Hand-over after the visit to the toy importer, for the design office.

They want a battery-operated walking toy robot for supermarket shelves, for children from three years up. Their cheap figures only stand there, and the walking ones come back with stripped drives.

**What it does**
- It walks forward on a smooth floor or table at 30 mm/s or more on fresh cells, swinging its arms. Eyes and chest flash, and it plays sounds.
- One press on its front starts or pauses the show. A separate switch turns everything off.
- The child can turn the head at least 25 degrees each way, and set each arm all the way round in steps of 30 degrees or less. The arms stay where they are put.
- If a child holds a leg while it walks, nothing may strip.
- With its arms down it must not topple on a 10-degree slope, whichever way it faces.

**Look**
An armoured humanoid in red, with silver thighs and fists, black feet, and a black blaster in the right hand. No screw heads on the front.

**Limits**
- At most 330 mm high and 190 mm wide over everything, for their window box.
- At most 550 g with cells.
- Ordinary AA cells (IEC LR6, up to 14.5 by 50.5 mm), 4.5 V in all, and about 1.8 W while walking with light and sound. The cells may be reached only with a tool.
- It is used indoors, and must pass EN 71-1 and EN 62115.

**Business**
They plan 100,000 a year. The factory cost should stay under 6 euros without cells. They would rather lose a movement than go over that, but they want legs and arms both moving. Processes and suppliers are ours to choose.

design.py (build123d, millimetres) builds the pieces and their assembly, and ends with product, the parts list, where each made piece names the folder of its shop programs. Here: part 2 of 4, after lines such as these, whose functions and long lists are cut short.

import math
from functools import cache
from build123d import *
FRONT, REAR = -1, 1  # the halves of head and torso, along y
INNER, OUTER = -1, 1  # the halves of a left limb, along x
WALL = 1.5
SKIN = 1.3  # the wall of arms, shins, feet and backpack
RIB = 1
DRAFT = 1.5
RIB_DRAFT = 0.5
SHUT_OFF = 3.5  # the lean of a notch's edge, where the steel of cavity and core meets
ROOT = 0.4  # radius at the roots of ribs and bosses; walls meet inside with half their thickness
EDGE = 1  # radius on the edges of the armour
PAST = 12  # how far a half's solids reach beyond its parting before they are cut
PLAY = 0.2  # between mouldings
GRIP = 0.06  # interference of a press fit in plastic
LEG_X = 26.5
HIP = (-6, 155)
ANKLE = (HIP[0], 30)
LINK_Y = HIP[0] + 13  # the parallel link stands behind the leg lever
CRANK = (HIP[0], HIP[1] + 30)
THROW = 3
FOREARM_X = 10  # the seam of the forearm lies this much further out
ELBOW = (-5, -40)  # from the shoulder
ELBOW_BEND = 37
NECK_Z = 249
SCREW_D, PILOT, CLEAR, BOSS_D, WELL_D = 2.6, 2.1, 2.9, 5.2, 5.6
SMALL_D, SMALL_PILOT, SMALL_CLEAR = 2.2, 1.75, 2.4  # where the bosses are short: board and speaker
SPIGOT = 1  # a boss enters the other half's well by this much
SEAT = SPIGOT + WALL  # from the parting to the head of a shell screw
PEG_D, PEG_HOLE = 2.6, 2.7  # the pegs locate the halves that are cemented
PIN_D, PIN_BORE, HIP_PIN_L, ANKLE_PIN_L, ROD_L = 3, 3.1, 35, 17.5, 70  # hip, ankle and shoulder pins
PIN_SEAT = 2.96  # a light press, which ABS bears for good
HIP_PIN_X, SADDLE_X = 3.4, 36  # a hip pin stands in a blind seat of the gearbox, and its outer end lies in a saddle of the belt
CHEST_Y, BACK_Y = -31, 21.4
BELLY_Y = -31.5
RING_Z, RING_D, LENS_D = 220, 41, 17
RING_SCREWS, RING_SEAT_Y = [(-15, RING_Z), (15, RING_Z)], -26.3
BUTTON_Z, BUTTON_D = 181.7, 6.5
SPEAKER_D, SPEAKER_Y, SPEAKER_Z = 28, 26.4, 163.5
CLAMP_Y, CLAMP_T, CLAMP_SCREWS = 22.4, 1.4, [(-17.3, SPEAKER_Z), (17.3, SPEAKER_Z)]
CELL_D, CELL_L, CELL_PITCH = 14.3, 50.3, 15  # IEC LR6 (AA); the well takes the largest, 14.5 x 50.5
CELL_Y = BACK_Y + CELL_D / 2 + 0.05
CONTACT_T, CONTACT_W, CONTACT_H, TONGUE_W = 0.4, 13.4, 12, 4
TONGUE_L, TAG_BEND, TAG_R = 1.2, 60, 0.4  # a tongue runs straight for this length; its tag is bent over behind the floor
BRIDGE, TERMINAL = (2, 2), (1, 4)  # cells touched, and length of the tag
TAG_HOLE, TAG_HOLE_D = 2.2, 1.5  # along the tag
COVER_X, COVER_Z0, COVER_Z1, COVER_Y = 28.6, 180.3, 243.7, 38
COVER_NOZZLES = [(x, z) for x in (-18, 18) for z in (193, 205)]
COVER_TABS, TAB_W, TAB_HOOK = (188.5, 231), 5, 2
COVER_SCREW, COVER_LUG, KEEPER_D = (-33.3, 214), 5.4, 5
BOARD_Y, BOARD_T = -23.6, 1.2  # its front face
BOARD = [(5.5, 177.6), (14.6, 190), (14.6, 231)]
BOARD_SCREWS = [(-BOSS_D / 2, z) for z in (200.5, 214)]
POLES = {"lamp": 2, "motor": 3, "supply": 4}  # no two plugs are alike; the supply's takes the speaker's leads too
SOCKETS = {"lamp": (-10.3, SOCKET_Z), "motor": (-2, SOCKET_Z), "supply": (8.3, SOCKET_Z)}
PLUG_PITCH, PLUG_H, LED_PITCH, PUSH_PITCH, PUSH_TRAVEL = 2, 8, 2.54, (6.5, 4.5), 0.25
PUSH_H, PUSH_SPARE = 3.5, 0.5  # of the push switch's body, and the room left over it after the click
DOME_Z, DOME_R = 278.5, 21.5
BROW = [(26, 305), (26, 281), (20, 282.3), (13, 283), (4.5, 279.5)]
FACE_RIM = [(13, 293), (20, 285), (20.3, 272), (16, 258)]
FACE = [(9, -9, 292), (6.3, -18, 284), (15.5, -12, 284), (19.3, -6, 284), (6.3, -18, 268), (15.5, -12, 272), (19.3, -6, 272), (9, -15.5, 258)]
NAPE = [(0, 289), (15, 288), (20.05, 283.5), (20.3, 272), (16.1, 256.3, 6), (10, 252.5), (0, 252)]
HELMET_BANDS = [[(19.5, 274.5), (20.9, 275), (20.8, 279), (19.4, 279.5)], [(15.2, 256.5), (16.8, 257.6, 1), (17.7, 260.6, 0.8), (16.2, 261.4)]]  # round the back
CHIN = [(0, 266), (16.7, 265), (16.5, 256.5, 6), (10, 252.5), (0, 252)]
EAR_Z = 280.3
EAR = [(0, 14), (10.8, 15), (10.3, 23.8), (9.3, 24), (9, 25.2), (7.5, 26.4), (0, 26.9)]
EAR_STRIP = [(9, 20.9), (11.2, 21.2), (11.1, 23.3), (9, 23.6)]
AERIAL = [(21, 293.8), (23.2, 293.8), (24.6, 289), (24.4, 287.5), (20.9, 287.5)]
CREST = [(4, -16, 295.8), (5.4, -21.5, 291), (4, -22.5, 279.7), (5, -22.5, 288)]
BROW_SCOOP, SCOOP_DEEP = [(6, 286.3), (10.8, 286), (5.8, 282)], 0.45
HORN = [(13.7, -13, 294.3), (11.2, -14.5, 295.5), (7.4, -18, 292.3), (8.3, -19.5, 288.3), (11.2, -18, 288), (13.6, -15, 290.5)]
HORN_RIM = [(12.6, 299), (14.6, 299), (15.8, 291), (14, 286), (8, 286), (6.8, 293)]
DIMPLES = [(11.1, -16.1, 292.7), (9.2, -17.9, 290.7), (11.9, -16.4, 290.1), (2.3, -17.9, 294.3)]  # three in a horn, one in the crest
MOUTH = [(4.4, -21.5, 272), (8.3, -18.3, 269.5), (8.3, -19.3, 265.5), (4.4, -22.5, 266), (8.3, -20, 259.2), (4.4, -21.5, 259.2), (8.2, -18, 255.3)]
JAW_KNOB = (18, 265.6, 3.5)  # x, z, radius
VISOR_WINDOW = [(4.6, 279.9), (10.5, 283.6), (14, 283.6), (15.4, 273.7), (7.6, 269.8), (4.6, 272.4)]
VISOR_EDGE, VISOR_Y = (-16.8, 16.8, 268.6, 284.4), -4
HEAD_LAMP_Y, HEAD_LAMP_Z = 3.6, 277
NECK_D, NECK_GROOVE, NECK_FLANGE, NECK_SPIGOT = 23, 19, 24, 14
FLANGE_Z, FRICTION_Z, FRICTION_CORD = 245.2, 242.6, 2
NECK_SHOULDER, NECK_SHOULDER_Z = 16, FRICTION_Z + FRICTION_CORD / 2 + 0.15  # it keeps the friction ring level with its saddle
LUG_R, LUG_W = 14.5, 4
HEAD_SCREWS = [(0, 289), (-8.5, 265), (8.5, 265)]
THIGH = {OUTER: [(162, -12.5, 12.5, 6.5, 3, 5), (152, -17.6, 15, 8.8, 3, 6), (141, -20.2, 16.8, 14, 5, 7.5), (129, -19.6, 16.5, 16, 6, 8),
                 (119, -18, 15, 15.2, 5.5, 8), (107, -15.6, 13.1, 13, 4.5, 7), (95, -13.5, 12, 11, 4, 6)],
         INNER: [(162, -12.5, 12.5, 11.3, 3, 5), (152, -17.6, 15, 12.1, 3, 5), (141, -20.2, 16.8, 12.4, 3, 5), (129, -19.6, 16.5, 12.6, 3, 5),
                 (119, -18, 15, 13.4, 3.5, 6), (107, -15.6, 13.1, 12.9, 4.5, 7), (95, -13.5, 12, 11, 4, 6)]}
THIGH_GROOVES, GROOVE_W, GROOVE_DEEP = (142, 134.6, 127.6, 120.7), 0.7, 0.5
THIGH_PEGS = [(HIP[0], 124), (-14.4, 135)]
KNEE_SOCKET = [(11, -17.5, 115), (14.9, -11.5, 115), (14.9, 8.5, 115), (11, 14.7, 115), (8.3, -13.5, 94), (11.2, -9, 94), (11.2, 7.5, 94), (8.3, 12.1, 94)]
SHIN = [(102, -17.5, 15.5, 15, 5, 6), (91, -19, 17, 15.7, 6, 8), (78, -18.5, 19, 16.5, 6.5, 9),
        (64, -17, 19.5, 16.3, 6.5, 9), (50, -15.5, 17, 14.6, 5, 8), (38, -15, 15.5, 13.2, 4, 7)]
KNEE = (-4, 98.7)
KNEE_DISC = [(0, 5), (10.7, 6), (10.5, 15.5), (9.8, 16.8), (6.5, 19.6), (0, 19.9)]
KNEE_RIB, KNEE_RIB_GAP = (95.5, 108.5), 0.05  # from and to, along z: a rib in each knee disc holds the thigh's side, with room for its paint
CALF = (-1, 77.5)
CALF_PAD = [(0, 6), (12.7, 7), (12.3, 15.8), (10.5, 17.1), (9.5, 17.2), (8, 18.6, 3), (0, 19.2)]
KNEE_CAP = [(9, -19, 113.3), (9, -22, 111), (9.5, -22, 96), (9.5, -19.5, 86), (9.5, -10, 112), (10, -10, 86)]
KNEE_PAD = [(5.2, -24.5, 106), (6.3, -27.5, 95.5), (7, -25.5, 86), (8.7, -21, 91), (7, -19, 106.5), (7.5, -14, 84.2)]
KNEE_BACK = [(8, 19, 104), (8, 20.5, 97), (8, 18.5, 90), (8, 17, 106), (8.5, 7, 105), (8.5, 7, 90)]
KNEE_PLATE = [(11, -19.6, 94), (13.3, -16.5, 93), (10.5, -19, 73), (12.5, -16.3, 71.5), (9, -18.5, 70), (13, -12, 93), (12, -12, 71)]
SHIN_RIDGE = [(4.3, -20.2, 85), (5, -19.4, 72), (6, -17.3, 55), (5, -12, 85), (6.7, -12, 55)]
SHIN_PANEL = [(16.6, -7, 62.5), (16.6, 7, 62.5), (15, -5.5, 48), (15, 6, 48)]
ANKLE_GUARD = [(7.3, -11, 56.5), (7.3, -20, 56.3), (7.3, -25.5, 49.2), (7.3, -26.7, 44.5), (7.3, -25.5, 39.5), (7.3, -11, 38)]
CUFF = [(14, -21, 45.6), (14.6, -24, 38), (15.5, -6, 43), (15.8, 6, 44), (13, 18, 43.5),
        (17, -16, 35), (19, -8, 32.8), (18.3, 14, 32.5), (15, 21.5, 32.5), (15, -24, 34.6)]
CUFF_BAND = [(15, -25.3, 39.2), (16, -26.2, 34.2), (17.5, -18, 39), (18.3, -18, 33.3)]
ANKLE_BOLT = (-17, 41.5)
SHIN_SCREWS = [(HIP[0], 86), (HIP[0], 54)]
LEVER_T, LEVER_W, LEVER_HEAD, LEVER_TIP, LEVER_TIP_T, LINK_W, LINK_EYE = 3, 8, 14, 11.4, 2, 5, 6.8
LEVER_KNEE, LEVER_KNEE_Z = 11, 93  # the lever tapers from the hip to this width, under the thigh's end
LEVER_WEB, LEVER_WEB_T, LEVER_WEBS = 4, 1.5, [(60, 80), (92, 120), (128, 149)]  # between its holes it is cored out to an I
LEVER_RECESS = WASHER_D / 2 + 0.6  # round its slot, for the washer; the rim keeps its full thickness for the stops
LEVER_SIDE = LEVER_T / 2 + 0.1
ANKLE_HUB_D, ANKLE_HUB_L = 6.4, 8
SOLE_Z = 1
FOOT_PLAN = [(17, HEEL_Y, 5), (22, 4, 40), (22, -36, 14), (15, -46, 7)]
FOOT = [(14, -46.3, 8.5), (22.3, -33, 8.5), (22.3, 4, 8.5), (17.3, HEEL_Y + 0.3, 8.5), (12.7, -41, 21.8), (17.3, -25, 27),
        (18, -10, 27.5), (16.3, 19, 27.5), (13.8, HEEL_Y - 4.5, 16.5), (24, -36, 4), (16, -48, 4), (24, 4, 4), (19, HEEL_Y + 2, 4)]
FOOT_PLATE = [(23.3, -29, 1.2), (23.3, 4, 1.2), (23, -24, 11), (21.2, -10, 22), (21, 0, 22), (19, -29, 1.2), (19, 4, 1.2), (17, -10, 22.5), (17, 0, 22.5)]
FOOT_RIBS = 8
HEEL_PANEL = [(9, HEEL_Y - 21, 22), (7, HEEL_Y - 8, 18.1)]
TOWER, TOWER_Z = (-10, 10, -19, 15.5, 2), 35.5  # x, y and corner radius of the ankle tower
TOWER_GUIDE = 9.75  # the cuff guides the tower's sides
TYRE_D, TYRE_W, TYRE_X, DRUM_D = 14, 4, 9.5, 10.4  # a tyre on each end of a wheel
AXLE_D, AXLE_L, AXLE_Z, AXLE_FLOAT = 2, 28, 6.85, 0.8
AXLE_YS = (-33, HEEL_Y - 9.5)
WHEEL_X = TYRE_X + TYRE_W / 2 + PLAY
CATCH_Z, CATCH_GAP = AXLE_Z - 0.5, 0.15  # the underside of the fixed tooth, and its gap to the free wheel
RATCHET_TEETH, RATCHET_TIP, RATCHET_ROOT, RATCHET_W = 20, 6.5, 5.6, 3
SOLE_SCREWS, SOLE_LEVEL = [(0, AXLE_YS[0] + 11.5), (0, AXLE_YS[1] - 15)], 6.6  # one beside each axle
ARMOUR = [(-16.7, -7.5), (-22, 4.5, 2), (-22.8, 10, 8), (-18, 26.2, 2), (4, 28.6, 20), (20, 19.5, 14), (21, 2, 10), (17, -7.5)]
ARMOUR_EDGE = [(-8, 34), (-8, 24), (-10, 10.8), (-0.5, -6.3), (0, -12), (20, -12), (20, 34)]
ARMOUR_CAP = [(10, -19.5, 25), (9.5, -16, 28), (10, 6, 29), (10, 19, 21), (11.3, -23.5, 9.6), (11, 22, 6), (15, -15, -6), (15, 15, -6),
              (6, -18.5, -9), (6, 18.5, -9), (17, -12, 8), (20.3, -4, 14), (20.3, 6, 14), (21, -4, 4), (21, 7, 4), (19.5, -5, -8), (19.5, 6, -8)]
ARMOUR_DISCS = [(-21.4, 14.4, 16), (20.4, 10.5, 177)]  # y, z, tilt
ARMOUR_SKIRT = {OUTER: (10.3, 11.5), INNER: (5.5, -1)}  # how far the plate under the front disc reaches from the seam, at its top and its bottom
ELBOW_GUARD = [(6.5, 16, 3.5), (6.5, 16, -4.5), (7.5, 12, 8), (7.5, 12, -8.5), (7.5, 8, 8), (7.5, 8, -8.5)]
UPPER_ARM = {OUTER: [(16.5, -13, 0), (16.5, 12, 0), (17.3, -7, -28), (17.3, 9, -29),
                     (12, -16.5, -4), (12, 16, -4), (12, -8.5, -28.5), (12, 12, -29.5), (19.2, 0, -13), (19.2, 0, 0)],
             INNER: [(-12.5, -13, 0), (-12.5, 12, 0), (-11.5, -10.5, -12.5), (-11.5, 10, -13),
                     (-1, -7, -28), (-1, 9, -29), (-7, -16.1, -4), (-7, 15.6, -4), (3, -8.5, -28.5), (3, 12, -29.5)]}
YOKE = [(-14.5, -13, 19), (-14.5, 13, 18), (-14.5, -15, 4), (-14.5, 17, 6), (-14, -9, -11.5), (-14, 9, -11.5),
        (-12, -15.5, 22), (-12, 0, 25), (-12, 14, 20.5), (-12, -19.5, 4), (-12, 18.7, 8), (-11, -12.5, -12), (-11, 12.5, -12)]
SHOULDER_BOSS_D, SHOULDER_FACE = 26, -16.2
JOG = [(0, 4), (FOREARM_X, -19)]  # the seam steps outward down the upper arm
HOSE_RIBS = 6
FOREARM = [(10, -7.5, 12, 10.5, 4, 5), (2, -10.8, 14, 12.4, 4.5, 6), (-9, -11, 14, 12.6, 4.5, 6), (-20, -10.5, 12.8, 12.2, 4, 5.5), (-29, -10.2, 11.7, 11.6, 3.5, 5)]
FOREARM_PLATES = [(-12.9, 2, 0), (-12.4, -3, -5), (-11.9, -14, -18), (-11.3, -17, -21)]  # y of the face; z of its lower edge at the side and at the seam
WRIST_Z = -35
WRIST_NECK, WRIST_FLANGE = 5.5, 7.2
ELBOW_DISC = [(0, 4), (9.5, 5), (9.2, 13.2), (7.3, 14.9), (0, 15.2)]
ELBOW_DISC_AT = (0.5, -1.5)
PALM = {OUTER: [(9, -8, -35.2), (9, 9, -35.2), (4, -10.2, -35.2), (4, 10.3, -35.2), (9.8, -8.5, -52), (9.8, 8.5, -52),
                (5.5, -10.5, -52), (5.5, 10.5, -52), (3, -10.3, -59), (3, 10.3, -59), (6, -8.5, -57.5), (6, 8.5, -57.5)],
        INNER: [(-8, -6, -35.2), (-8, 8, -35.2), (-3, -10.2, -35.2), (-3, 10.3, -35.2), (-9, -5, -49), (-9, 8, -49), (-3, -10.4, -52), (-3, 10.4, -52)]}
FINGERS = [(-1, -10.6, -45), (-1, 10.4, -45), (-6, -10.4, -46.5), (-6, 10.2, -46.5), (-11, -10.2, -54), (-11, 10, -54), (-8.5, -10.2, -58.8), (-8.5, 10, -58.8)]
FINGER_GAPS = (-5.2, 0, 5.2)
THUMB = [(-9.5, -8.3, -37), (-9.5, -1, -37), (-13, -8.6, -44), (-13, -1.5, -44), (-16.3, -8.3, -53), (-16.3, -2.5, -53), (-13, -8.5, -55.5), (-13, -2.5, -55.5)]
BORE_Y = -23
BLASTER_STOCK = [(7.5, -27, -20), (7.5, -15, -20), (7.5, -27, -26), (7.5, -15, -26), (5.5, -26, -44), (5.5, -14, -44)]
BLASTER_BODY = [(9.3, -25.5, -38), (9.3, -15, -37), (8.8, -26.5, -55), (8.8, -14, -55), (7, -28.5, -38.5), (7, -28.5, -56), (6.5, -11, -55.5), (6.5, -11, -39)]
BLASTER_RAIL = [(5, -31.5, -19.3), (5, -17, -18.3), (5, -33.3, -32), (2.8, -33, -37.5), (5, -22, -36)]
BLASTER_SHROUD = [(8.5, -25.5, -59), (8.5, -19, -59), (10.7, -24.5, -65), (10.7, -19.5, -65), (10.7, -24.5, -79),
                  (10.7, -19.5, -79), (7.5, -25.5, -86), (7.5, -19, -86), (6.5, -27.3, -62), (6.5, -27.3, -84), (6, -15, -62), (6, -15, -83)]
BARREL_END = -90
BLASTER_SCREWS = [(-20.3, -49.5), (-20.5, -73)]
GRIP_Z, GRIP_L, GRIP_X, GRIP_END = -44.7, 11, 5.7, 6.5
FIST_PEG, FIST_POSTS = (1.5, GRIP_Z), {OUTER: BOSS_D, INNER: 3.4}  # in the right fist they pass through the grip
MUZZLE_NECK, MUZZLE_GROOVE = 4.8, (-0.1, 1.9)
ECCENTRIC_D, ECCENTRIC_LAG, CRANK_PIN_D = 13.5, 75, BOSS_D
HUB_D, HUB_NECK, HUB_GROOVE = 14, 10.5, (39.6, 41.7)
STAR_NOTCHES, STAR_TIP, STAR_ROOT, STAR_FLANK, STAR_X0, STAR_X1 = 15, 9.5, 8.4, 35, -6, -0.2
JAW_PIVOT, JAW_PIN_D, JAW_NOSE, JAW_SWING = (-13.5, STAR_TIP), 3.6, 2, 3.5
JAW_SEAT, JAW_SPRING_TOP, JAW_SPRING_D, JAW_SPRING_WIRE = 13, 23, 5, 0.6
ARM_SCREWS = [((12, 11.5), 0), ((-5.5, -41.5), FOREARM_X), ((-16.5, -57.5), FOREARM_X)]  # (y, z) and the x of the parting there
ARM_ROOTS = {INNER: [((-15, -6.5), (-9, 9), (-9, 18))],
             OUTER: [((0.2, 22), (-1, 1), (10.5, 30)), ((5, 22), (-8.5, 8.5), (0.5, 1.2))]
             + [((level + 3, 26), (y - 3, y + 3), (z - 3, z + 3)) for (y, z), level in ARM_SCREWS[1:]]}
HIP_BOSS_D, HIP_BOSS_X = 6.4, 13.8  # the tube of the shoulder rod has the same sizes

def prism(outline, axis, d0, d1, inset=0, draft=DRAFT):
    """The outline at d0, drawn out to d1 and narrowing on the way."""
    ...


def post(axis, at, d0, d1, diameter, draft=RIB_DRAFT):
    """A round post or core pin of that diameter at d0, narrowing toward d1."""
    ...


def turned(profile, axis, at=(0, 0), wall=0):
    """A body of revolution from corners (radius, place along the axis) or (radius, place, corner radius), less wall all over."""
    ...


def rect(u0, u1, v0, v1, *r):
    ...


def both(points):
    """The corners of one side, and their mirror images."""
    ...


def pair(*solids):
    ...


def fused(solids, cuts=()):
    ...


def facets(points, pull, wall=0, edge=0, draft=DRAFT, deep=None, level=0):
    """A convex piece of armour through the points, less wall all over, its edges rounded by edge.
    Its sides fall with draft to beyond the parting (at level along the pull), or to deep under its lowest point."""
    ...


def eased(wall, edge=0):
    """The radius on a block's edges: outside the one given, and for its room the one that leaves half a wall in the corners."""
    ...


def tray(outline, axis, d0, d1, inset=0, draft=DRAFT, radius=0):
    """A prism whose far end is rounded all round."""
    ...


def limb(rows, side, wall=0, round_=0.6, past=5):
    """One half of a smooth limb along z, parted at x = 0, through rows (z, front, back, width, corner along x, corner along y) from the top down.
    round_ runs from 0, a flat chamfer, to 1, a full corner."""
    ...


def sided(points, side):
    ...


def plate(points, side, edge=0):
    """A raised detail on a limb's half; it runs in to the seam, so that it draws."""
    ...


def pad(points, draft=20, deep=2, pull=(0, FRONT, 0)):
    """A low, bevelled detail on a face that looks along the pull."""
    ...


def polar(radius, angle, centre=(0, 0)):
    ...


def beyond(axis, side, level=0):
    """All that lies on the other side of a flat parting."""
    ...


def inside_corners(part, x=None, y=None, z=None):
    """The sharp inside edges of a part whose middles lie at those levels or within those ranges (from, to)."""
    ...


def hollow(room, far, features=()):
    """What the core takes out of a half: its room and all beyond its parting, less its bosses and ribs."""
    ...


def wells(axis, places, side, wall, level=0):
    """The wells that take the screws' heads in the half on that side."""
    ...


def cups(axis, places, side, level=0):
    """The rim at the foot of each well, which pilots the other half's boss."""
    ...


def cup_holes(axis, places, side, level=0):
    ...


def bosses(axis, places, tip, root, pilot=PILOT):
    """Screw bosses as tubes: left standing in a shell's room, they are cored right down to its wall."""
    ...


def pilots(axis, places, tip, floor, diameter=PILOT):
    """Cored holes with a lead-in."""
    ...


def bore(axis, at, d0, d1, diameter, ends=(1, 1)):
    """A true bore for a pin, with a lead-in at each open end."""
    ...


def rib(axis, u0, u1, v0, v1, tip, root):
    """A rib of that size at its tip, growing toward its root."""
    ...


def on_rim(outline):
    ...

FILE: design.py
def make_chest_ring():
    """Built on its seat, facing -y."""
    r, lens = RING_D / 2, LENS_D / 2
    profile = [(r, 0), (r - 0.2, -3.2, 0.8), (18.3, -4.6), (17.3, -4.6), (17, -5.4),
               (15.4, -5.7), (15.1, -5.2), (12.7, -5), (12, -3), (lens + 0.15, -3), (lens + 0.2, -1.4),
               (13.1, -1.4), (13.8, -3.5), (17.3, -3), (r - 1.7, -2.2), (r - WALL, 0)]
    spoke = pad([(x, y, z) for x, y in ((9.6, -4.6), (13, -6.4), (17.5, -6.4), (19.3, -5)) for z in (-0.9, 0.9)], 8, 1.9)
    block = pad([(x, -4, z) for x in (10.2, 12.6) for z in (-2.8, 2.8)], 12, 1.4)
    with BuildPart() as ring:
        add(turned(profile, "y"))
        add([post("y", polar(17.6, 45 + 90 * k), -4, -6, 3.4, -10) for k in range(4)], mode=Mode.SUBTRACT)  # a socket round the end of each spoke
        add([spoke.cut(turned([(0, 1), (0, -2), (12.5, -2), (13.5, -3.9), (17.5, -3.5), (19, -2.6), (19.2, 1)], "y")).rotate(Axis.Y, 45 + 90 * k) for k in range(4)])
        add([block.rotate(Axis.Y, 90 * k) for k in range(4)])
        places, tip = [(x, z - RING_Z) for x, z in RING_SCREWS], RING_SEAT_Y - WALL - CHEST_Y
        add([post("y", at, tip, -3.6, BOSS_D, -RIB_DRAFT) for at in places])
        add(pilots("y", places, tip, -3.9), mode=Mode.SUBTRACT)
    return ring.part


def make_chest_lens():
    r = LENS_D / 2
    with BuildPart() as lens:
        with BuildSketch():
            with BuildLine():
                Polyline((r, -3.6), (r + 0.05, -1.4), (r + 1.6, -1.4), (r + 1.7, 0), (r - 1.3, 0), (r - 1.4, -3.2))
                TangentArc((0, -6.6), (r - 1.4, -3.2), tangent=(1, 0))
                Line((0, -6.6), (0, -8))
                TangentArc((0, -8), (r, -3.6), tangent=(1, 0))
            make_face()
        revolve(axis=Axis.Y)
    return lens.part


def make_belly_button():
    """Built on the belly's face; it sits on the push switch's plunger. Its flange keeps it in, and stays clear of the switch's body when it is pressed."""
    r, socket, back = BUTTON_D / 2, (3.5 - GRIP) / 2, BOARD_Y - PUSH_H - PUSH_TRAVEL - PUSH_SPARE - BELLY_Y
    with BuildPart() as button:
        add(turned([(0, -1.9), (r - 0.05, -1.5, 0.8), (r, WALL + 0.5), (r + 0.9, WALL + 0.5),
            (r + 0.95, back), (socket + 0.3, back), (socket, back - 0.3), (socket, 0.9), (0, 0.9)], "y"))
    return button.part


def cover_body(wall):
    outline = rect(-COVER_X, COVER_X, COVER_Z0, COVER_Z1, 2.5)
    cap = tray(outline, "y", BACK_Y - 2, COVER_Y - wall, wall - 0.03, 1, wall / 2)
    return fused([cap, *pair(facets([(x, COVER_Y + 3, z) for x in (13, 23) for z in (187, 212)] + [(x, COVER_Y + 0.5, 218) for x in (13, 23)],
                  (0, 1, 0), wall, eased(wall), 8, 8 + 2 * wall))])


def make_battery_cover():
    """The backpack slides sideways onto its two tabs, and one captive screw keeps it there"""
    (x, z), hook = COVER_SCREW, BACK_Y - WALL - PLAY
    with BuildPart() as cover:
        add(cover_body(0))
        add([pad([(u, COVER_Y + 1.2, v) for u in (-5, 5) for v in (188, 236)], 25, 1.6, (0, 1, 0))] + [post("y", at, COVER_Y + 2.5, COVER_Y + 3.7, 7.5, 15) for at in COVER_NOZZLES])
        add([post("y", at, COVER_Y + 4, COVER_Y + 3.05, 4.4, 15) for at in COVER_NOZZLES], mode=Mode.SUBTRACT)
        add(pair(*[pad([(u, COVER_Y + 0.7, v) for u in across for v in up], 25, 1, (0, 1, 0)) for across, up in (((8.5, 9.5), (222, 240)), ((15, 21), (226, 233)))]))  # ribs and blocks
        add(prism([(x - 4.3, z - 4.3, 4.2), (2 - COVER_X, z - 4.3), (2 - COVER_X, z + 4.3), (x - 4.3, z + 4.3, 4.2)], "y", BACK_Y - 1, BACK_Y + COVER_LUG))
        add(hollow(cover_body(SKIN), beyond("y", REAR, BACK_Y), [rib("y", -22, 22, v, v + RIB, CELL_Y + 7.4, COVER_Y + 2) for v in (198.5, 225)]), mode=Mode.SUBTRACT)
        fillet(inside_corners(cover.part, y=COVER_Y - SKIN), ROOT)
        tab = [(COVER_X - SKIN + 0.05, BACK_Y + 0.5), (COVER_X - SKIN + 0.15, hook - 1.4), (COVER_X + TAB_HOOK, hook - 1.4),
               (COVER_X + TAB_HOOK, hook - 0.4), (COVER_X + 1, hook), (COVER_X + 0.05, hook), (COVER_X, BACK_Y + 0.5)]
        add([prism(tab, "z", v - TAB_W / 2, v + TAB_W / 2, draft=0) for v in COVER_TABS])
        add([post("y", COVER_SCREW, BACK_Y - 1, BACK_Y + COVER_LUG - WALL, KEEPER_D + 0.6), post("y", COVER_SCREW, BACK_Y, BACK_Y + COVER_LUG + 1, CLEAR, 0)],
             mode=Mode.SUBTRACT)
    return cover.part


def make_speaker_clamp():
    """Backs the speaker's rim, whose gasket is glued on its seat"""
    back, rim_y, ear = Plane((0, CLAMP_Y - CLAMP_T, 0), (1, 0, 0), (0, 1, 0)), SPEAKER_Y - 1.1, CLAMP_SCREWS[1][0]
    with BuildPart() as clamp:
        with BuildSketch(back):
            Circle(SPEAKER_D / 2 - 0.05)
        extrude(amount=rim_y - CLAMP_Y + CLAMP_T, taper=1)
        with BuildSketch(back):
            SlotCenterToCenter(2 * ear, 6)
            with GridLocations(2 * ear, 0, 2, 1):
                Circle(SMALL_CLEAR / 2, mode=Mode.SUBTRACT)
        extrude(amount=CLAMP_T)
        add(post("y", (0, 0), CLAMP_Y - 2, SPEAKER_Y, SPEAKER_D - 2.8, 1), mode=Mode.SUBTRACT)
    return clamp.part


def contact_outline(cells, tongue):
    """A flat contact for one cell or two, with a tongue of that length"""
    w, t, far = CONTACT_W / 2, TONGUE_W / 2, (cells - 1) * CELL_PITCH
    return [(-w - far, 0, 0.5), *both([(-t, 0), (-t, -tongue)]), (w, 0, 0.5), (w, CONTACT_H, 1.5), (-w - far, CONTACT_H, 1.5)]


def on_tag(along, high=CONTACT_T / 2):
    """The point (y, z) of a contact that lies so far along its bent tag, and so high above its outer face."""
    return polar(along, 180 - TAG_BEND, polar(TAG_R + CONTACT_T - high, 270 - TAG_BEND, (-TONGUE_L, TAG_R + CONTACT_T)))


def set_contact(cells, tag):
    """A contact as it sits in the well: its tongue passes through the floor, and the tag is bent over behind it"""
    outer, inner = [(-TONGUE_L - r * math.tan(math.radians(TAG_BEND / 2)), z, r) for z, r in ((0, TAG_R + CONTACT_T), (CONTACT_T, TAG_R))]
    with BuildPart() as contact:
        add(prism(contact_outline(cells, TONGUE_L / 2), "z", 0, CONTACT_T, draft=0))
        add(prism([(0, 0), outer, on_tag(tag, 0), on_tag(tag, CONTACT_T), inner, (0, CONTACT_T)], "x", -TONGUE_W / 2, TONGUE_W / 2, draft=0))
    return contact.part


def make_bridge_contact():
    return set_contact(*BRIDGE)


def make_end_contact():
    with BuildPart() as contact:
        add(set_contact(*TERMINAL))
        with Locations(Pos(0, *on_tag(TAG_HOLE)) * Rot(-TAG_BEND, 0, 0)):
            Cylinder(TAG_HOLE_D / 2, 2 * CONTACT_T, mode=Mode.SUBTRACT)
    return contact.part


def make_board():
    """In the plane of the board: x as the robot's, y down the chest from the lamp; z = 0 is its front"""
    with BuildPart() as board:
        with BuildSketch():
            Polygon(*[(x, RING_Z - z) for x, z in both(BOARD)[::-1]], align=None)
            with Locations(*[(x, RING_Z - z) for x, z in BOARD_SCREWS]):
                Circle(SMALL_CLEAR / 2, mode=Mode.SUBTRACT)
            for name, (x, z) in SOCKETS.items():
                with Locations((x, RING_Z - z)):
                    with GridLocations(PLUG_PITCH, 0, POLES[name], 1):
                        Circle(0.375, mode=Mode.SUBTRACT)
            with GridLocations(LED_PITCH, 0, 2, 1):
                Circle(0.45, mode=Mode.SUBTRACT)
            with Locations((0, RING_Z - BUTTON_Z)):
                with GridLocations(*PUSH_PITCH, 2, 2):
                    Circle(0.55, mode=Mode.SUBTRACT)
        extrude(amount=BOARD_T)
    return board.part


# ---------------------------------------------------------------- head

def face_body(wall):
    return facets(both(on_rim(FACE_RIM) + FACE), (0, FRONT, 0), wall)


def neck_body(wall):
    """The neck's groove sits in the torso's top; the spigot below its flange carries the friction ring between a shoulder and a lip"""
    r, groove, flange, shoulder, spigot = NECK_D / 2, NECK_GROOVE / 2, NECK_FLANGE / 2, NECK_SHOULDER / 2, NECK_SPIGOT / 2
    if wall:
        return turned([(0, 258), (r - wall, 257), (r - wall, 249.3 + wall), (groove - wall, 249.1 + wall),
            (groove - wall, FLANGE_Z + wall), (shoulder - wall, FLANGE_Z + wall - 0.1), (shoulder - wall, NECK_SHOULDER_Z + wall + 0.1),
            (spigot - wall, NECK_SHOULDER_Z + wall), (spigot - wall, 240.4 + wall), (0, 240.2 + wall)], "z")
    return turned([(0, 258), (r, 257), (r, NECK_Z + 0.3), (groove, NECK_Z + 0.15), (groove, 247),
        (flange, 246.7), (flange, FLANGE_Z + 0.2), (shoulder, FLANGE_Z), (shoulder, NECK_SHOULDER_Z + 0.1), (spigot, NECK_SHOULDER_Z), (spigot, FRICTION_Z - 0.9),
                   (spigot + 0.4, FRICTION_Z - 1.2), (spigot + 0.4, 240.7), (spigot, 240.3), (0, 240.1)], "z")


def dome(side, wall):
    return Solid.make_sphere(DOME_R - wall, Plane((0, -side * 0.6, DOME_Z), x_dir=(0, 0, -1), z_dir=(1, 0, 0)))


@cache
def head_body(side, wall):
    pull = (0, side, 0)
    blocks = [(dome(side, wall) & prism(both(BROW), "y", -side * 3, side * 30, wall)).solid(),
              turned(CHIN if side == FRONT else NAPE, "z", wall=wall), neck_body(wall), *pair(turned(EAR, "x", (-side * 0.1, EAR_Z), wall))]
    x, z, r = JAW_KNOB
    blocks += pair(turned([(0, -side * (2 + 2 * wall)), (r + 0.1, -side * (2 + 2 * wall)), (r - 0.2, side * 6, 2.6), (0, side * 6.3)], "y", (x, z), wall))
    if side == REAR:
        blocks += pair(facets(on_rim(HORN_RIM) + [(13.5, 11, 293.5), (10, 15, 289), (13, 12, 288)], pull, wall))
        return fused(blocks, wells("y", HEAD_SCREWS, REAR, wall))
    return fused([*blocks, face_body(wall), facets(both(CREST), pull, wall, 0, 4), facets(both(MOUTH), pull, wall), *pair(facets(on_rim(HORN_RIM) + HORN, pull, wall))])


def head_openings(side):
    """The way for the wires through the neck, and the rear half's holes for the screws."""
    way = post("z", (0, 0), 238, 244, NECK_SPIGOT - 2 * WALL - 2, 0) & prism(rect(-6, 6, 239.5, 245), "y", -side, side * 6, draft=SHUT_OFF)
    return [way.solid()] + cup_holes("y", HEAD_SCREWS, REAR) * (side == REAR)


def aerials(side):
    """Each stands on a strip over the top of its ear pod."""
    strip = turned(EAR_STRIP, "x", (-side * 0.1, EAR_Z)) & prism(rect(19, 26, EAR_Z - 0.3, 295), "y", -side, side * 13)
    return pair(strip.solid(), facets(on_rim(AERIAL) + [(21.2, side * 1.5, 293.4), (23, side * 1.5, 293.4), (21.2, side * 4.5, 288), (24, side * 4.5, 288)], (0, side, 0)))


def visor_window():
    return prism(both(VISOR_WINDOW), "y", -9.5, -26, 0.35, -SHUT_OFF)


def make_head_front():
    with BuildPart() as shell:
        add(head_body(FRONT, 0))
        add(aerials(FRONT))
        add(pair(*[prism([(14.4 + k * 0.3, -5), (14.5 + k * 0.3, -13.4), (17.6, -11.4, 1), (18.9, -5)], "z", z - 0.8, z + 0.8, draft=0)
            for k, z in enumerate((281.2, 278.9, 276.6, 274.3))]))  # cheek ribs
        add([post("y", (0, 287.6), -21.3, -23.1, 6.2, 15), post("y", (0, 287.6), -22.5, -23.6, 3.6, 15), pad(both([(2.5, -23.1, 284), (2.3, -23.1, 281.7)]), 15, 1)])  # badge on the crest
        add([pad([(x0, -21.4 + lean, 258.6), (x1, -21.4 + lean, 258.6), (x0, -19.6 + lean, 256.1), (x1, -19.6 + lean, 256.1)], 5, 1.3)
             for x0, x1, lean in ((-7.8, -5.8, 0.7), (-2.8, 2.8, -0.3), (5.8, 7.8, 0.7))])  # chin
        slots = [facets([(x, y + (265 - z) * 0.13, z) for x, y in ends for z in (260.3, 265)], (0, 1, 0), 0, 0, 8, 4)
                 for ends in (((-2.3, -21.7), (2.3, -21.7)), ((5.6, -20.75), (7.5, -19.3)), ((-5.6, -20.75), (-7.5, -19.3)))]
        dots = pair(*[post("y", (x, z), y + 0.5, y - 3, 0.9, -10) for x, y, z in DIMPLES])
        scoops = pair(prism(BROW_SCOOP, "y", -14, -23, 0.3, -DRAFT).cut(dome(FRONT, SCOOP_DEEP)))
        add(slots + dots + scoops + [prism(rect(-1.7, 1.7, 282.5, 283.3), "y", -22.6, -24, draft=-10)], mode=Mode.SUBTRACT)
        add(pair(pad([(4.2, -22.9, 263.6), (4.7, -22.9, 263.6), (3.7, -22.2, 259.6), (5, -22, 259.6)], 12, 1.6)))  # fangs
        add(hollow(head_body(FRONT, WALL), beyond("y", FRONT), bosses("y", HEAD_SCREWS, SPIGOT, -23)), mode=Mode.SUBTRACT)
        add([visor_window(), *head_openings(FRONT)], mode=Mode.SUBTRACT)
    return shell.part


def make_head_rear():
    """It holds the lamp, and two ribs keep the visor in the face"""
    lamp = (0, HEAD_LAMP_Z)
    with BuildPart() as shell:
        add(head_body(REAR, 0))
        add(aerials(REAR))
        add([turned(band, "z") for band in HELMET_BANDS])
        add(prism(rect(-LUG_W / 2, LUG_W / 2, FLANGE_Z + 0.3, 246.6), "y", LUG_R, 10, draft=-RIB_DRAFT))
        inside = cups("y", HEAD_SCREWS, REAR) + [post("y", lamp, 2, 22, 8.4, -RIB_DRAFT), *pair(rib("y", 13, 16.6, HEAD_LAMP_Z - RIB / 2, HEAD_LAMP_Z + RIB / 2, VISOR_Y + 0.05, 18))]
        add(hollow(head_body(REAR, WALL), beyond("y", REAR), inside), mode=Mode.SUBTRACT)
        socket = [bore("y", lamp, 2, HEAD_LAMP_Y, 5.9, (1, 0)), post("y", lamp, 3, 18.5, 5, 0.5),
                  prism(rect(-2, 2, HEAD_LAMP_Z - 5, HEAD_LAMP_Z), "y", 1, 16, draft=RIB_DRAFT)]
        add(head_openings(REAR) + socket, mode=Mode.SUBTRACT)
    return shell.part


def visor_body(wall):
    return (face_body(WALL + 0.05 + wall) & prism(rect(*VISOR_EDGE), "y", VISOR_Y + 1, -25, wall)).solid()


def make_visor():
    with BuildPart() as visor:
        add(visor_body(0))
        add(hollow(visor_body(1.2), beyond("y", FRONT, VISOR_Y)), mode=Mode.SUBTRACT)
    return visor.part


# ---------------------------------------------------------------- legs: the left one, upright, on its own seam

def obround(y0, y1, z, diameter):
    r = diameter / 2
    return rect(y0 - r, y1 + r, z - r, z + r, r - 0.02)


@cache
def thigh_body(side, wall):
    return limb(THIGH[side], side, wall, 0.4)


def thigh_thrust(side):
    """Where the hip boss ends: it runs between the gearbox and the belt's saddle"""
    return (SADDLE_X if side == OUTER else HIP_BOSS_X) - LEG_X - side * PLAY


def thigh_openings(side):
    """Notches for lever and link, a bore for the front hip pin and a slot for the rear one"""
    swing = PIN_D / 2 + 1.6
    return [prism(rect(HIP[0] - 12, HIP[0] + LEVER_HEAD / 2 + 0.3, HIP[1] + 1, HIP[1] + 10), "x", -side, side * LEVER_SIDE),
            prism(rect(HIP[0] - LEVER_KNEE / 2 - 0.5, LINK_Y + LINK_W / 2 + 0.5, 92, 99), "x", -side, side * (LEVER_SIDE + 0.3)),
            *pilots("x", [HIP], side * LEVER_SIDE, thigh_thrust(side) + side * 0.1, PIN_BORE + 0.2),
            prism(rect(LINK_Y - 1.85, LINK_Y + 1.85, HIP[1] - swing, HIP[1] + swing, 1.7), "x", thigh_thrust(side), side * 4, draft=-SHUT_OFF)]


@cache
def thigh_shell(side):
    tip = side * LEVER_SIDE
    with BuildPart() as shell:
        add(thigh_body(side, 0))
        lines = [prism(rect(-30, 30, v - GROOVE_W / 2, v + GROOVE_W / 2), "x", -side, side * 18, draft=-RIB_DRAFT) for v in THIGH_GROOVES]
        lines += [prism(rect(u - GROOVE_W / 2, u + GROOVE_W / 2, 112, 148), "x", 5, 18, draft=-RIB_DRAFT) for u in (-13.5, 10)] * (side == OUTER)
        add(fused(lines, [thigh_body(side, GROOVE_DEEP)]), mode=Mode.SUBTRACT)
        add(post("x", HIP, thigh_thrust(side), thigh_thrust(side) - side * 3, HIP_BOSS_D - 0.6, -DRAFT))
        # Inside: the hip boss, pegs or their sockets, and a guide for the link
        inside = [post("x", HIP, tip, side * 16, HIP_BOSS_D, -RIB_DRAFT), rib("x", LINK_Y - 2, LINK_Y + 2, 140, 140 + RIB, tip + side * 0.1, side * 17)]
        inside += bosses("x", THIGH_PEGS, tip, 17, PEG_HOLE) if side == OUTER else [post("x", at, tip, -17, 3.4, -RIB_DRAFT) for at in THIGH_PEGS]
        room = thigh_body(side, WALL)
        add(hollow(room.fillet(WALL / 2, room.edges()), beyond("x", side), inside), mode=Mode.SUBTRACT)
        add(thigh_openings(side), mode=Mode.SUBTRACT)
        if side == INNER:
            add([peg(at, tip, 4.6) for at in THIGH_PEGS])
    return shell.part


def peg(at, root, tip):
    way = math.copysign(1, tip - root)
    return turned([(0, root - way * 0.5), (PEG_D / 2, root - way * 0.5), (PEG_D / 2 - 0.02, tip - way * 0.4), (PEG_D / 2 - 0.4, tip), (0, tip)], "x", at)


def disc(profile, side, at, wall=0):
    """A round boss on the side of a limb's half."""
    return turned([(p[0], side * p[1], *p[2:]) for p in profile], "x", at, wall)


def deep_disc(profile, side, at, wall):
    """The same, running in to the seam."""
    return disc([(0, -4 - 2 * wall), (profile[1][0] + 0.2, -4 - 2 * wall), *profile[2:]], side, at, wall)

@cache
def shin_body(side, wall):
    blocks = [limb(SHIN, side, wall, 0.3), deep_disc(KNEE_DISC, side, KNEE, wall), deep_disc(CALF_PAD, side, CALF, wall)]
    blocks += [facets(sided(points, side), (side, 0, 0), wall, eased(wall, edge)) for points, edge in ((KNEE_CAP, 0.8), (KNEE_PAD, 0), (ANKLE_GUARD, 0.8), (CUFF, 0), (KNEE_BACK, 0))]
    return fused(blocks, wells("x", SHIN_SCREWS, INNER, wall, -LEVER_SIDE) if side == INNER else ())


def shin_openings(side):
    """The socket that holds the thigh, the opening over the foot's tower, and the screws' holes."""
    notches = [facets(sided(KNEE_SOCKET, side), (side, 0, 0), draft=SHUT_OFF),
               prism(rect(TOWER[2] - 1.2, TOWER[3] + 1.2, 29, 37.5), "x", side * TOWER_GUIDE, -side, draft=-SHUT_OFF)]
    return notches + cup_holes("x", SHIN_SCREWS, INNER, -LEVER_SIDE) * (side == INNER)


def knee_rib(side):
    """Its edge follows the thigh, so that the two halves of the shin keep the knee stiff sideways"""
    blade = rib("x", KNEE[0] - RIB / 2, KNEE[0] + RIB / 2, *KNEE_RIB, side * 10, side * 20) & deep_disc(KNEE_DISC, side, KNEE, SKIN / 2)
    return blade.solid().cut(thigh_body(side, -KNEE_RIB_GAP))


@cache
def shin_shell(side):
    tip = -LEVER_SIDE - SPIGOT
    with BuildPart() as shell:
        add(shin_body(side, 0))
        add([plate(points, side) for points in (KNEE_PLATE, SHIN_RIDGE, CUFF_BAND)])
        add(pad(sided(SHIN_PANEL, side), 25, 1.3, (side, 0, 0)))
        add(disc([(0, -1), (4, -1), (3.7, 17.6), (2.8, 18.6), (0, 18.8)], side, ANKLE_BOLT))
        add([plate([(9, y, z), (9, y - 0.4, z - 3.2), (9.5, 14, z), (9.5, 14, z - 3.2)], side) for y, z in ((20.3, 76), (20.5, 71), (20.4, 66), (20, 61))])  # ribs on the calf
        if side == INNER:
            inside = cups("x", SHIN_SCREWS, INNER, -LEVER_SIDE)
        else:
            inside = bosses("x", SHIN_SCREWS, tip, 20)
            inside += [rib("x", y - RIB / 2, y + RIB / 2, z + way * 2, z + way * 5, LEVER_SIDE, 20) for y, z in SHIN_SCREWS for way in (-1, 1)]
        add(hollow(shin_body(side, SKIN), beyond("x", side), inside), mode=Mode.SUBTRACT)
        add(shin_openings(side) + wells("x", SHIN_SCREWS[1:], INNER, 0, -LEVER_SIDE) * (side == INNER), mode=Mode.SUBTRACT)
        add(knee_rib(side))
        fillet(inside_corners(shell.part, (side * 14, side * 20), (KNEE[0] - RIB, KNEE[0] + RIB), (KNEE_RIB[0] - 1, KNEE_RIB[1])), ROOT)
    return shell.part


def make_leg_lever():
    """Swings on the hip pin, and carries the leg's bending across the knee. The crank pin runs in the slot at its top, under a washer; a long hub keeps the foot square"""
    (y, z), w, t, r, reach = HIP, LEVER_W / 2, LEVER_T / 2, CRANK_PIN_D / 2 + 0.12, THROW + CRANK_PIN_D / 2 + 0.3
    edge = [(LEVER_TIP / 2, CRANK[1] + reach + 3, 4), (LEVER_HEAD / 2, z + 3), (LEVER_HEAD / 2, z - 3),
            (LEVER_KNEE / 2, LEVER_KNEE_Z), (w + 1, 50), (w, 47), (w, ANKLE[1] - w, w - 0.1)]
    with BuildPart() as lever:
        add(prism([(y + p[0], *p[1:]) for p in both(edge)], "x", -t, t, draft=1))
        add([post("x", ANKLE, -t, way * ANKLE_HUB_L / 2, ANKLE_HUB_D) for way in (-1, 1)])
        recess = rect(y - LEVER_RECESS, y + LEVER_RECESS, CRANK[1] - THROW - LEVER_RECESS, CRANK[1] + THROW + LEVER_RECESS, LEVER_RECESS - 0.1)
        add(prism(recess, "x", t + 1, LEVER_TIP_T - t), mode=Mode.SUBTRACT)
        add([bore("x", HIP, -t, t, PIN_BORE), bore("x", ANKLE, -ANKLE_HUB_L / 2, ANKLE_HUB_L / 2, PIN_BORE), bore("x", THIGH_PEGS[0], -t, t, PEG_D + 0.1)]
            + [bore("x", at, -t, t, BOSS_D + 0.25) for at in SHIN_SCREWS], mode=Mode.SUBTRACT)
        add(prism(rect(y - r, y + r, CRANK[1] - reach, CRANK[1] + reach, r - 0.1), "x", -t - 1, t + 1, draft=0), mode=Mode.SUBTRACT)
        add([prism(rect(y - LEVER_WEB / 2, y + LEVER_WEB / 2, low, high, 1.5), "x", way * t, way * LEVER_WEB_T / 2, draft=5)
            for low, high in LEVER_WEBS for way in (-1, 1)], mode=Mode.SUBTRACT)
    return lever.part


def make_parallel_link():
    """Keeps the sole level"""
    eyes = [(LINK_Y, HIP[1]), (LINK_Y, ANKLE[1])]
    with BuildPart() as link:
        with BuildSketch(Plane.YZ.offset(-LEVER_T / 2)):
            with Locations(eyes[1]):
                Rectangle(LINK_W, HIP[1] - ANKLE[1], align=(Align.CENTER, Align.MIN))
            with Locations(*eyes):
                Circle(LINK_EYE / 2)
        extrude(amount=LEVER_T, taper=1)
        add([bore("x", at, -LEVER_T / 2, LEVER_T / 2, PIN_BORE) for at in eyes], mode=Mode.SUBTRACT)
    return link.part


# ---------------------------------------------------------------- feet and rollers

def ankle_slot(wall):
    """Wide for the lever's hub, narrow for the link"""
    wide, narrow, step = ANKLE_HUB_L / 2 + 0.1, LEVER_SIDE + 0.1, ANKLE[0] + 5.2
    return prism(both([(wide, ANKLE[0] - 5.2), (wide, step), (narrow, step), (narrow, LINK_Y + 4.2)]), "z", 25 - wall if wall else 25, 40, -wall, -RIB_DRAFT)


@cache
def foot_body(wall):
    shoe = (prism(both(FOOT_PLAN), "z", SOLE_Z - 3, 30, wall, 1) & facets(both(FOOT), (0, 0, 1), wall, eased(wall, 1.2), level=SOLE_Z)).solid()
    return fused([shoe, tray(rect(*TOWER[:4], TOWER[4] + wall), "z", 15, TOWER_Z - wall, wall, radius=wall / 2)], [ankle_slot(wall)])


def ankle_holes():
    """Each pin goes in from the left, until it stands on the tower's far wall"""
    return [bore("x", (y, ANKLE[1]), TOWER[1] - 0.4, SKIN + 1 - TOWER[1], PIN_SEAT, (1, 0)) for y in (ANKLE[0], LINK_Y)]


def make_foot():
    up, top = (0, 0, 1), lambda y: 27 + (y + 25) * 0.325  # the slope of the instep
    strips = [(-26 - k * 1.75, 11.3 - k * 0.27, 16 - k * 0.42) for k in range(FOOT_RIBS)]
    with BuildPart() as foot:
        add(foot_body(0))
        fillet(inside_corners(foot.part, (-ANKLE_HUB_L, ANKLE_HUB_L), (ANKLE[0] - 6, LINK_Y + 6)), SKIN / 2)  # in the slot
        fillet(inside_corners(foot.part, TOWER[:2], TOWER[2:4], (27, 28)), ROOT)  # round the tower
        add(pair(facets(FOOT_PLATE, up, level=SOLE_Z),
            *[pad([(x, y + dy, top(y) + 0.9) for x in (x0, x1) for dy in (-0.35, 0.35)], 14, 1.5, up) for y, x0, x1 in strips]))
        add(pad(both([(8, -27, top(-27) + 0.7), (5.7, -35, top(-35) + 0.7)]), 25, 1.2, up))
        add(pad(both(HEEL_PANEL), 25, 0.9, up))
        # Inside: screw bosses, and ribs that bear on the axles
        inside = bosses("z", SOLE_SCREWS, SOLE_LEVEL - SPIGOT, 30)
        inside += pair(*[rib("z", WHEEL_X + 0.6, WHEEL_X + 0.6 + 1.1, y - AXLE_FLOAT - 3, y + 3, AXLE_Z + AXLE_D / 2 + 0.05, 30) for y in AXLE_YS])
        add(hollow(foot_body(SKIN), beyond("z", 1, SOLE_Z), inside), mode=Mode.SUBTRACT)
        fillet(inside_corners(foot.part, z=TOWER_Z - SKIN), ROOT)
        fillet([edge for x, y in SOLE_SCREWS for edge in inside_corners(foot.part, (x - 3, x + 3), (y - 3, y + 3), (SOLE_LEVEL, 27))
                if math.dist(tuple(edge @ 0.5)[:2], (x, y)) > PILOT], ROOT)  # round the bosses
        add(ankle_holes(), mode=Mode.SUBTRACT)
    return foot.part


def wheel_windows():
    """Each reaches up to the underside of the fixed tooth."""
    return [prism(rect(-WHEEL_X - 0.4, WHEEL_X + 0.4, y - 7.9, y + 6.4), "z", SOLE_Z - 1, CATCH_Z, draft=SHUT_OFF) for y in AXLE_YS]


def sole_wells():
    return [post("z", at, SOLE_LEVEL - SEAT, SOLE_Z - 1, WELL_D, -DRAFT) for at in SOLE_SCREWS]


def make_sole():
    """A wheel that turns backward rolls its axle forward along two slots, until its ratchet meets a fixed tooth.
    Two ribs from axle to axle, and one across at each screw, hold the slots against the foot"""
    top, r, side = SOLE_Z + SKIN, AXLE_D / 2 + 0.05, WHEEL_X + 0.4
    with BuildPart() as sole:
        add(prism(both(FOOT_PLAN), "z", top, SOLE_Z, SKIN + 0.3))
        add([post("z", at, top - 0.5, SOLE_LEVEL, WELL_D + 2 * SKIN, DRAFT) for at in SOLE_SCREWS])
        add(pair(rib("z", side + 0.1, side + 0.1 + RIB, *AXLE_YS, SOLE_LEVEL - 0.2, top - 0.5)))
        add([rib("z", -side - 0.5, side + 0.5, y - RIB / 2, y + RIB / 2, SOLE_LEVEL - 0.4, top - 0.5) for _, y in SOLE_SCREWS])
        for y in AXLE_YS:
            add(pair(rib("z", side, AXLE_L / 2 + 1.2, y - AXLE_FLOAT - r - 1.2, y + r + 1.2, AXLE_Z + r, top - 0.5)))
            add(pair(prism(rect(WHEEL_X - 1, AXLE_L / 2 + 0.15, y - AXLE_FLOAT - r, y + r), "z", AXLE_Z - r - 0.25, AXLE_Z + 2, draft=0)), mode=Mode.SUBTRACT)
            nose = y - RATCHET_TIP - CATCH_GAP
            catch = [(nose, CATCH_Z), (nose - 0.05, CATCH_Z + 0.4), (nose - 1.3, CATCH_Z + 2), (nose - 2.8, CATCH_Z + 2), (nose - 3.2, top - 0.5), (nose, top - 0.5)]
            add((prism(catch, "x", -RATCHET_W, RATCHET_W, draft=0) & rib("z", -RATCHET_W / 2, RATCHET_W / 2, y - 12, y, 10, 0)).solid())
        fillet(inside_corners(sole.part, z=top), ROOT)
        add(wheel_windows() + sole_wells() + cup_holes("z", SOLE_SCREWS, -1, SOLE_LEVEL), mode=Mode.SUBTRACT)
    return sole.part


def make_wheel():
    """A ratchet between two cored drums; each has a shoulder for its tyre"""
    pitch, half, r, shoulder = 360 / RATCHET_TEETH, RATCHET_W / 2, DRUM_D / 2 - 0.1, TYRE_X - TYRE_W / 2
    teeth = [polar(radius, 188 + k * pitch + a) for k in range(RATCHET_TEETH) for radius, a in ((RATCHET_ROOT, 0), (RATCHET_TIP, 0), (RATCHET_TIP, 3), (RATCHET_ROOT, pitch - 3))]
    drum = [(r + 0.35, half), (r + 0.28, shoulder), (r - 0.03, shoulder), (r - 0.08, WHEEL_X - 0.4), (r - 0.3, WHEEL_X), (0, WHEEL_X)]
    with BuildPart() as wheel:
        add(prism(teeth, "x", -half, half, draft=1))
        add([turned([(u, way * x) for u, x in [(0, half), *drum]], "x") for way in (-1, 1)])
        add([turned([(2.05, way * (WHEEL_X + 1)), (4.15, way * (WHEEL_X + 1)), (4.03, way * 0.7), (2.17, way * 0.7)], "x") for way in (-1, 1)], mode=Mode.SUBTRACT)
        add([hole for way in (-1, 1) for hole in pilots("x", [(0, 0)], way * WHEEL_X, 0, AXLE_D + 0.35)], mode=Mode.SUBTRACT)
    return wheel.part


def make_tyre():
    """Stretched over the drum"""
    with BuildPart() as tyre:
        with BuildSketch(Plane.YZ.offset(-TYRE_W / 2)):
            Circle(TYRE_D / 2)
            Circle(DRUM_D / 2 - 0.4, mode=Mode.SUBTRACT)
        extrude(amount=TYRE_W)
        fillet(tyre.edges().filter_by(GeomType.CIRCLE).group_by(SortBy.RADIUS)[-1], 0.4)
    return tyre.part


# ---------------------------------------------------------------- arms: the left one, about its shoulder

FOREARM_PLACE = Pos(FOREARM_X, *ELBOW) * Rot(-ELBOW_BEND, 0, 0)


def armour_layer(side, wall, down=0, wider=0):
    """The shoulder armour: a curved band over the shoulder, bevelled outside and stepped toward the chest."""
    band = prism(ARMOUR, "x", -side * PAST, side * 24, wall + down - PAST * math.tan(math.radians(DRAFT)))
    if side == OUTER:
        cap = (band & facets(ARMOUR_CAP, (1, 0, 0), wall)).solid()
        return cap.fillet(0.5, cap.edges().filter_by_position(Axis.X, 3, 13).filter_by_position(Axis.Z, 12, 30)) if wall else cap
    return (band & prism([(x - wider, z) for x, z in ARMOUR_EDGE], "y", -30, 30, wall, 0)).solid()


@cache
def arm_body(side, wall):
    pull = (side, 0, 0)
    blocks = [armour_layer(side, wall), facets(UPPER_ARM[side], pull, wall, 1.5, level=side * 7)]
    forearm = [limb(FOREARM, side, wall, 0.45), deep_disc(ELBOW_DISC, side, ELBOW_DISC_AT, wall), plate_body(ELBOW_GUARD, side, wall),
               plate_body([(10.3, y, z) for y in (-7.5, 8.3) for z in (WRIST_Z + 0.3, -22)]
               + [(8, y, z) for y in (-9.3, 10.1) for z in (WRIST_Z + 0.25, -22)], side, wall)]
    blocks += [FOREARM_PLACE * b for b in forearm] + [tray(rect(-7, 9.5, -37, -22, 2 + wall), "x", FOREARM_X - side * 4, FOREARM_X + side * (7.5 - wall), wall, radius=wall / 2)]
    if side == OUTER:
        return fused(blocks)
    blocks += [facets(YOKE, pull, wall), post("x", (0, 0), SHOULDER_FACE + wall, 8, SHOULDER_BOSS_D - 2 * wall, -RIB_DRAFT)]
    return fused(blocks, [well for at, level in ARM_SCREWS for well in wells("x", [at], INNER, wall, level)])


def plate_body(points, side, wall):
    return facets(sided(points, side), (side, 0, 0), wall, eased(wall))


def arm_beyond(side):
    (x0, z0), (x1, z1) = JOG
    return prism([(x0, 80), (x0, z0), (x1, z1), (x1, -160), (-side * 70, -160), (-side * 70, 80)], "y", -120, 120, draft=0)


def arm_openings(side):
    """The square hole for the wrist, which holds it by the corners and widens toward the seam; and the inner half's holes for hub and screws."""
    w = WRIST_NECK + 0.15
    holes = pilots("x", [(0, 0)], STAR_X0 - PLAY, SHOULDER_FACE - 0.5, HUB_D + PLAY) + [hole for at, level in ARM_SCREWS for hole in cup_holes("x", [at], INNER, level)]
    return [FOREARM_PLACE * prism(rect(-w, w, WRIST_Z - 1, WRIST_Z + 3), "x", side * w, -side, 0.14, -SHUT_OFF)] + holes * (side == INNER)


@cache
def arm_shell(side):
    top, bottom = ARMOUR_SKIRT[side]
    forearm = [plate([(8.7 - k * 0.3, face, 3.5), (8.7 - k * 0.3, face, low), (3.5, face, point), (9.1 - k * 0.3, -7, 4), (9.1 - k * 0.3, -7, low), (3.5, -7, point)],
               side) for k, (face, low, point) in enumerate(FOREARM_PLATES[::-1])]
    forearm += [plate([(8.5, -11.2, v), (8.5, -11.2, v - 2.2), (9, -7, v), (9, -7, v - 2.2)], side) for v in (-22.5, -26.2)]  # bands above the wrist
    forearm += [plate([(12.9, -4.5, -11.5), (12.9, 6, -11.5), (12.4, -3.5, -27), (12.4, 5, -27)], side),
                plate([(7.5, -10.2, -30.6), (7.5, -10.2, -32.6), (8, -7, -30.6), (8, -7, -32.6)], side)]
    with BuildPart() as shell:
        add(arm_body(side, 0))
        add([FOREARM_PLACE * p for p in forearm])
        add([Pos(-side * 0.1, y, z) * Rot(-tilt, 0, 0) * turned([(0, 1.2), (6, 1.2), (5.6, -0.7), (4.7, -0.75), (4.4, -1.3), (0, -1.6)], "y") for y, z, tilt in ARMOUR_DISCS])
        add(plate([(top, -22.2, 3.6), (top, -19, 3.6), (bottom, -17.4, -8), (bottom, -14.5, -8)], side))
        if side == INNER:
            add(armour_layer(INNER, 0, 1, 3.3))
            add([plate([(11.3 - 1.5 * k, u, -16.3 - 2.3 * k + dz) for u in (-4, 7) for dz in (0, 4)], INNER, 0.9) for k in range(HOSE_RIBS)])
            # Inside: the bearing on the hub, the jaw's pivot, and the seat of its spring
            w, face = JAW_SPRING_D / 2 + 0.25, STAR_X0 - PLAY
            pivot = [(0.8, STAR_X1), (JAW_PIN_D / 2 - 0.3, STAR_X1), (JAW_PIN_D / 2 - 0.05, STAR_X1 - 0.3), (JAW_PIN_D / 2, face), (2.4, face), (2.5, -17), (0.65, -17)]
            inside = [post("x", (0, 0), face, -17, HUB_D + 2.8, -RIB_DRAFT), turned(pivot, "x", JAW_PIVOT),
                      rib("x", -RIB / 2, RIB / 2, 8, JAW_SPRING_TOP + 0.5, face, -17),
                      rib("x", -w - RIB, w + RIB, JAW_SPRING_TOP + 0.04, JAW_SPRING_TOP + 1.3, 0, -17)]
            inside += [rib("x", s * (w + 0.07), s * (w + 0.07 + RIB), JAW_SPRING_TOP - 4, JAW_SPRING_TOP + 0.5, 0, -17)
                       for s in (-1, 1)] + [cup for at, level in ARM_SCREWS for cup in cups("x", [at], INNER, level)]
        else:
            add([pad([(x, y, z) for x, z in ends for y in (-3, 5)], 25, 1.3, (1, 0, 0)) for ends in (((21.4, 13), (21.9, 6.5)), ((21.2, 0), (20.4, -6.5)))])
            # Inside: ribs that bear on the hub's end, on the jaw and its spring, and on the jaw's eye
            u, v = JAW_PIVOT
            inside = [rib("x", -8, 8, 2 - RIB, 2, 0, 22), rib("x", -RIB / 2, RIB / 2, 11, 30, 0, 22), rib("x", u - 3, u + 3, v - RIB / 2, v + RIB / 2, 0, 22)]
            inside += [boss for at, level in ARM_SCREWS for boss in bosses("x", [at], level - SPIGOT, 26)]
        add(hollow(arm_body(side, SKIN), arm_beyond(side), inside), mode=Mode.SUBTRACT)
        add(arm_openings(side) + [well for at, level in ARM_SCREWS for well in wells("x", [at], INNER, 0, level)] * (side == INNER), mode=Mode.SUBTRACT)
        for root in ARM_ROOTS[side]:
            fillet(inside_corners(shell.part, *root), ROOT)
    return shell.part


@cache
def fist_body(side, wall):
    pull, w = (side, 0, 0), WRIST_NECK
    blocks = [facets(PALM[side], pull, wall, 2), prism(rect(-w, w, WRIST_Z - 4, WRIST_Z + 3.4), "x", -side * 3, side * (w - wall), wall - 0.08)]
    return fused(blocks + ([facets(FINGERS, pull, wall, 1.5), facets(THUMB, pull, wall, 1.8)] if side == INNER else []))


def fist_openings(side, holds_blaster):
    return [prism(rect(-14, -3, GRIP_Z - GRIP_L / 2 - 0.1, GRIP_Z + GRIP_L / 2 + 0.1), "x", side * (GRIP_X + 0.1), -side, 0.15, -SHUT_OFF)] * holds_blaster


@cache
def fist_shell(side, holds_blaster=False):
    w = WRIST_FLANGE
    with BuildPart() as shell:
        add(fist_body(side, 0))
        gaps = [prism(rect(y - 0.4, y + 0.4, -63, -50.5 if side == OUTER else -46), "x", -side, side * 12, draft=-DRAFT)
                for y in (FINGER_GAPS if side == OUTER else FINGER_GAPS[1:])]
        gaps += [prism(rect(FINGER_GAPS[0] - 0.4, FINGER_GAPS[0] + 0.4, -63, -57), "x", 1, -12, draft=-DRAFT)] * (side == INNER)
        add(fused(gaps, [fist_body(side, 0.6)]), mode=Mode.SUBTRACT)
        add(prism(rect(-w, w, WRIST_Z + SKIN + 0.15, WRIST_Z + 3.6), "x", -side, side * w))  # trapped in the cuff
        inside = bosses("x", [FIST_PEG], 0, 12, PEG_HOLE) if side == OUTER else [post("x", FIST_PEG, 0, -12, FIST_POSTS[INNER], -RIB_DRAFT)]
        add(hollow(fist_body(side, WALL), beyond("x", side), inside), mode=Mode.SUBTRACT)
        if side == INNER:
            add(peg(FIST_PEG, 0, 3))
        if holds_blaster:
            add(fist_openings(side, holds_blaster), mode=Mode.SUBTRACT)
    return shell.part


@cache
def blaster_body(side, wall):
    blocks = [facets(sided(points, side), (side, 0, 0), wall, edge)
              for points, edge in ((BLASTER_STOCK, 0), (BLASTER_BODY, EDGE), (BLASTER_RAIL, 0), (BLASTER_SHROUD, 1.8))]
    blocks.append(turned([(0, -50), (6.3, -50.5), (6.1, BARREL_END + 3), (5.3, BARREL_END + 2.5), (5.2, BARREL_END + 0.2), (0, BARREL_END - 0.1)],
        "z", (0, BORE_Y), wall))
    # The grip is a box that runs into the fist
    blocks.append(prism(rect(-16, GRIP_END, GRIP_Z - GRIP_L / 2, GRIP_Z + GRIP_L / 2), "x", -side * 3, side * (GRIP_X - wall), wall - 0.08))
    return fused(blocks, wells("x", BLASTER_SCREWS, INNER, wall) if side == INNER else ())


def blaster_openings(side):
    """The notch for the muzzle, the hole for the fist's post, and the inner half's holes for the screws."""
    holes = [post("z", (0, BORE_Y), BARREL_END - 2, BARREL_END + 3, MUZZLE_NECK + PLAY, 0), post("x", FIST_PEG, side * 3, side * (GRIP_X + 1), FIST_POSTS[side] + 0.3, 0)]
    return holes + cup_holes("x", BLASTER_SCREWS, INNER) * (side == INNER)
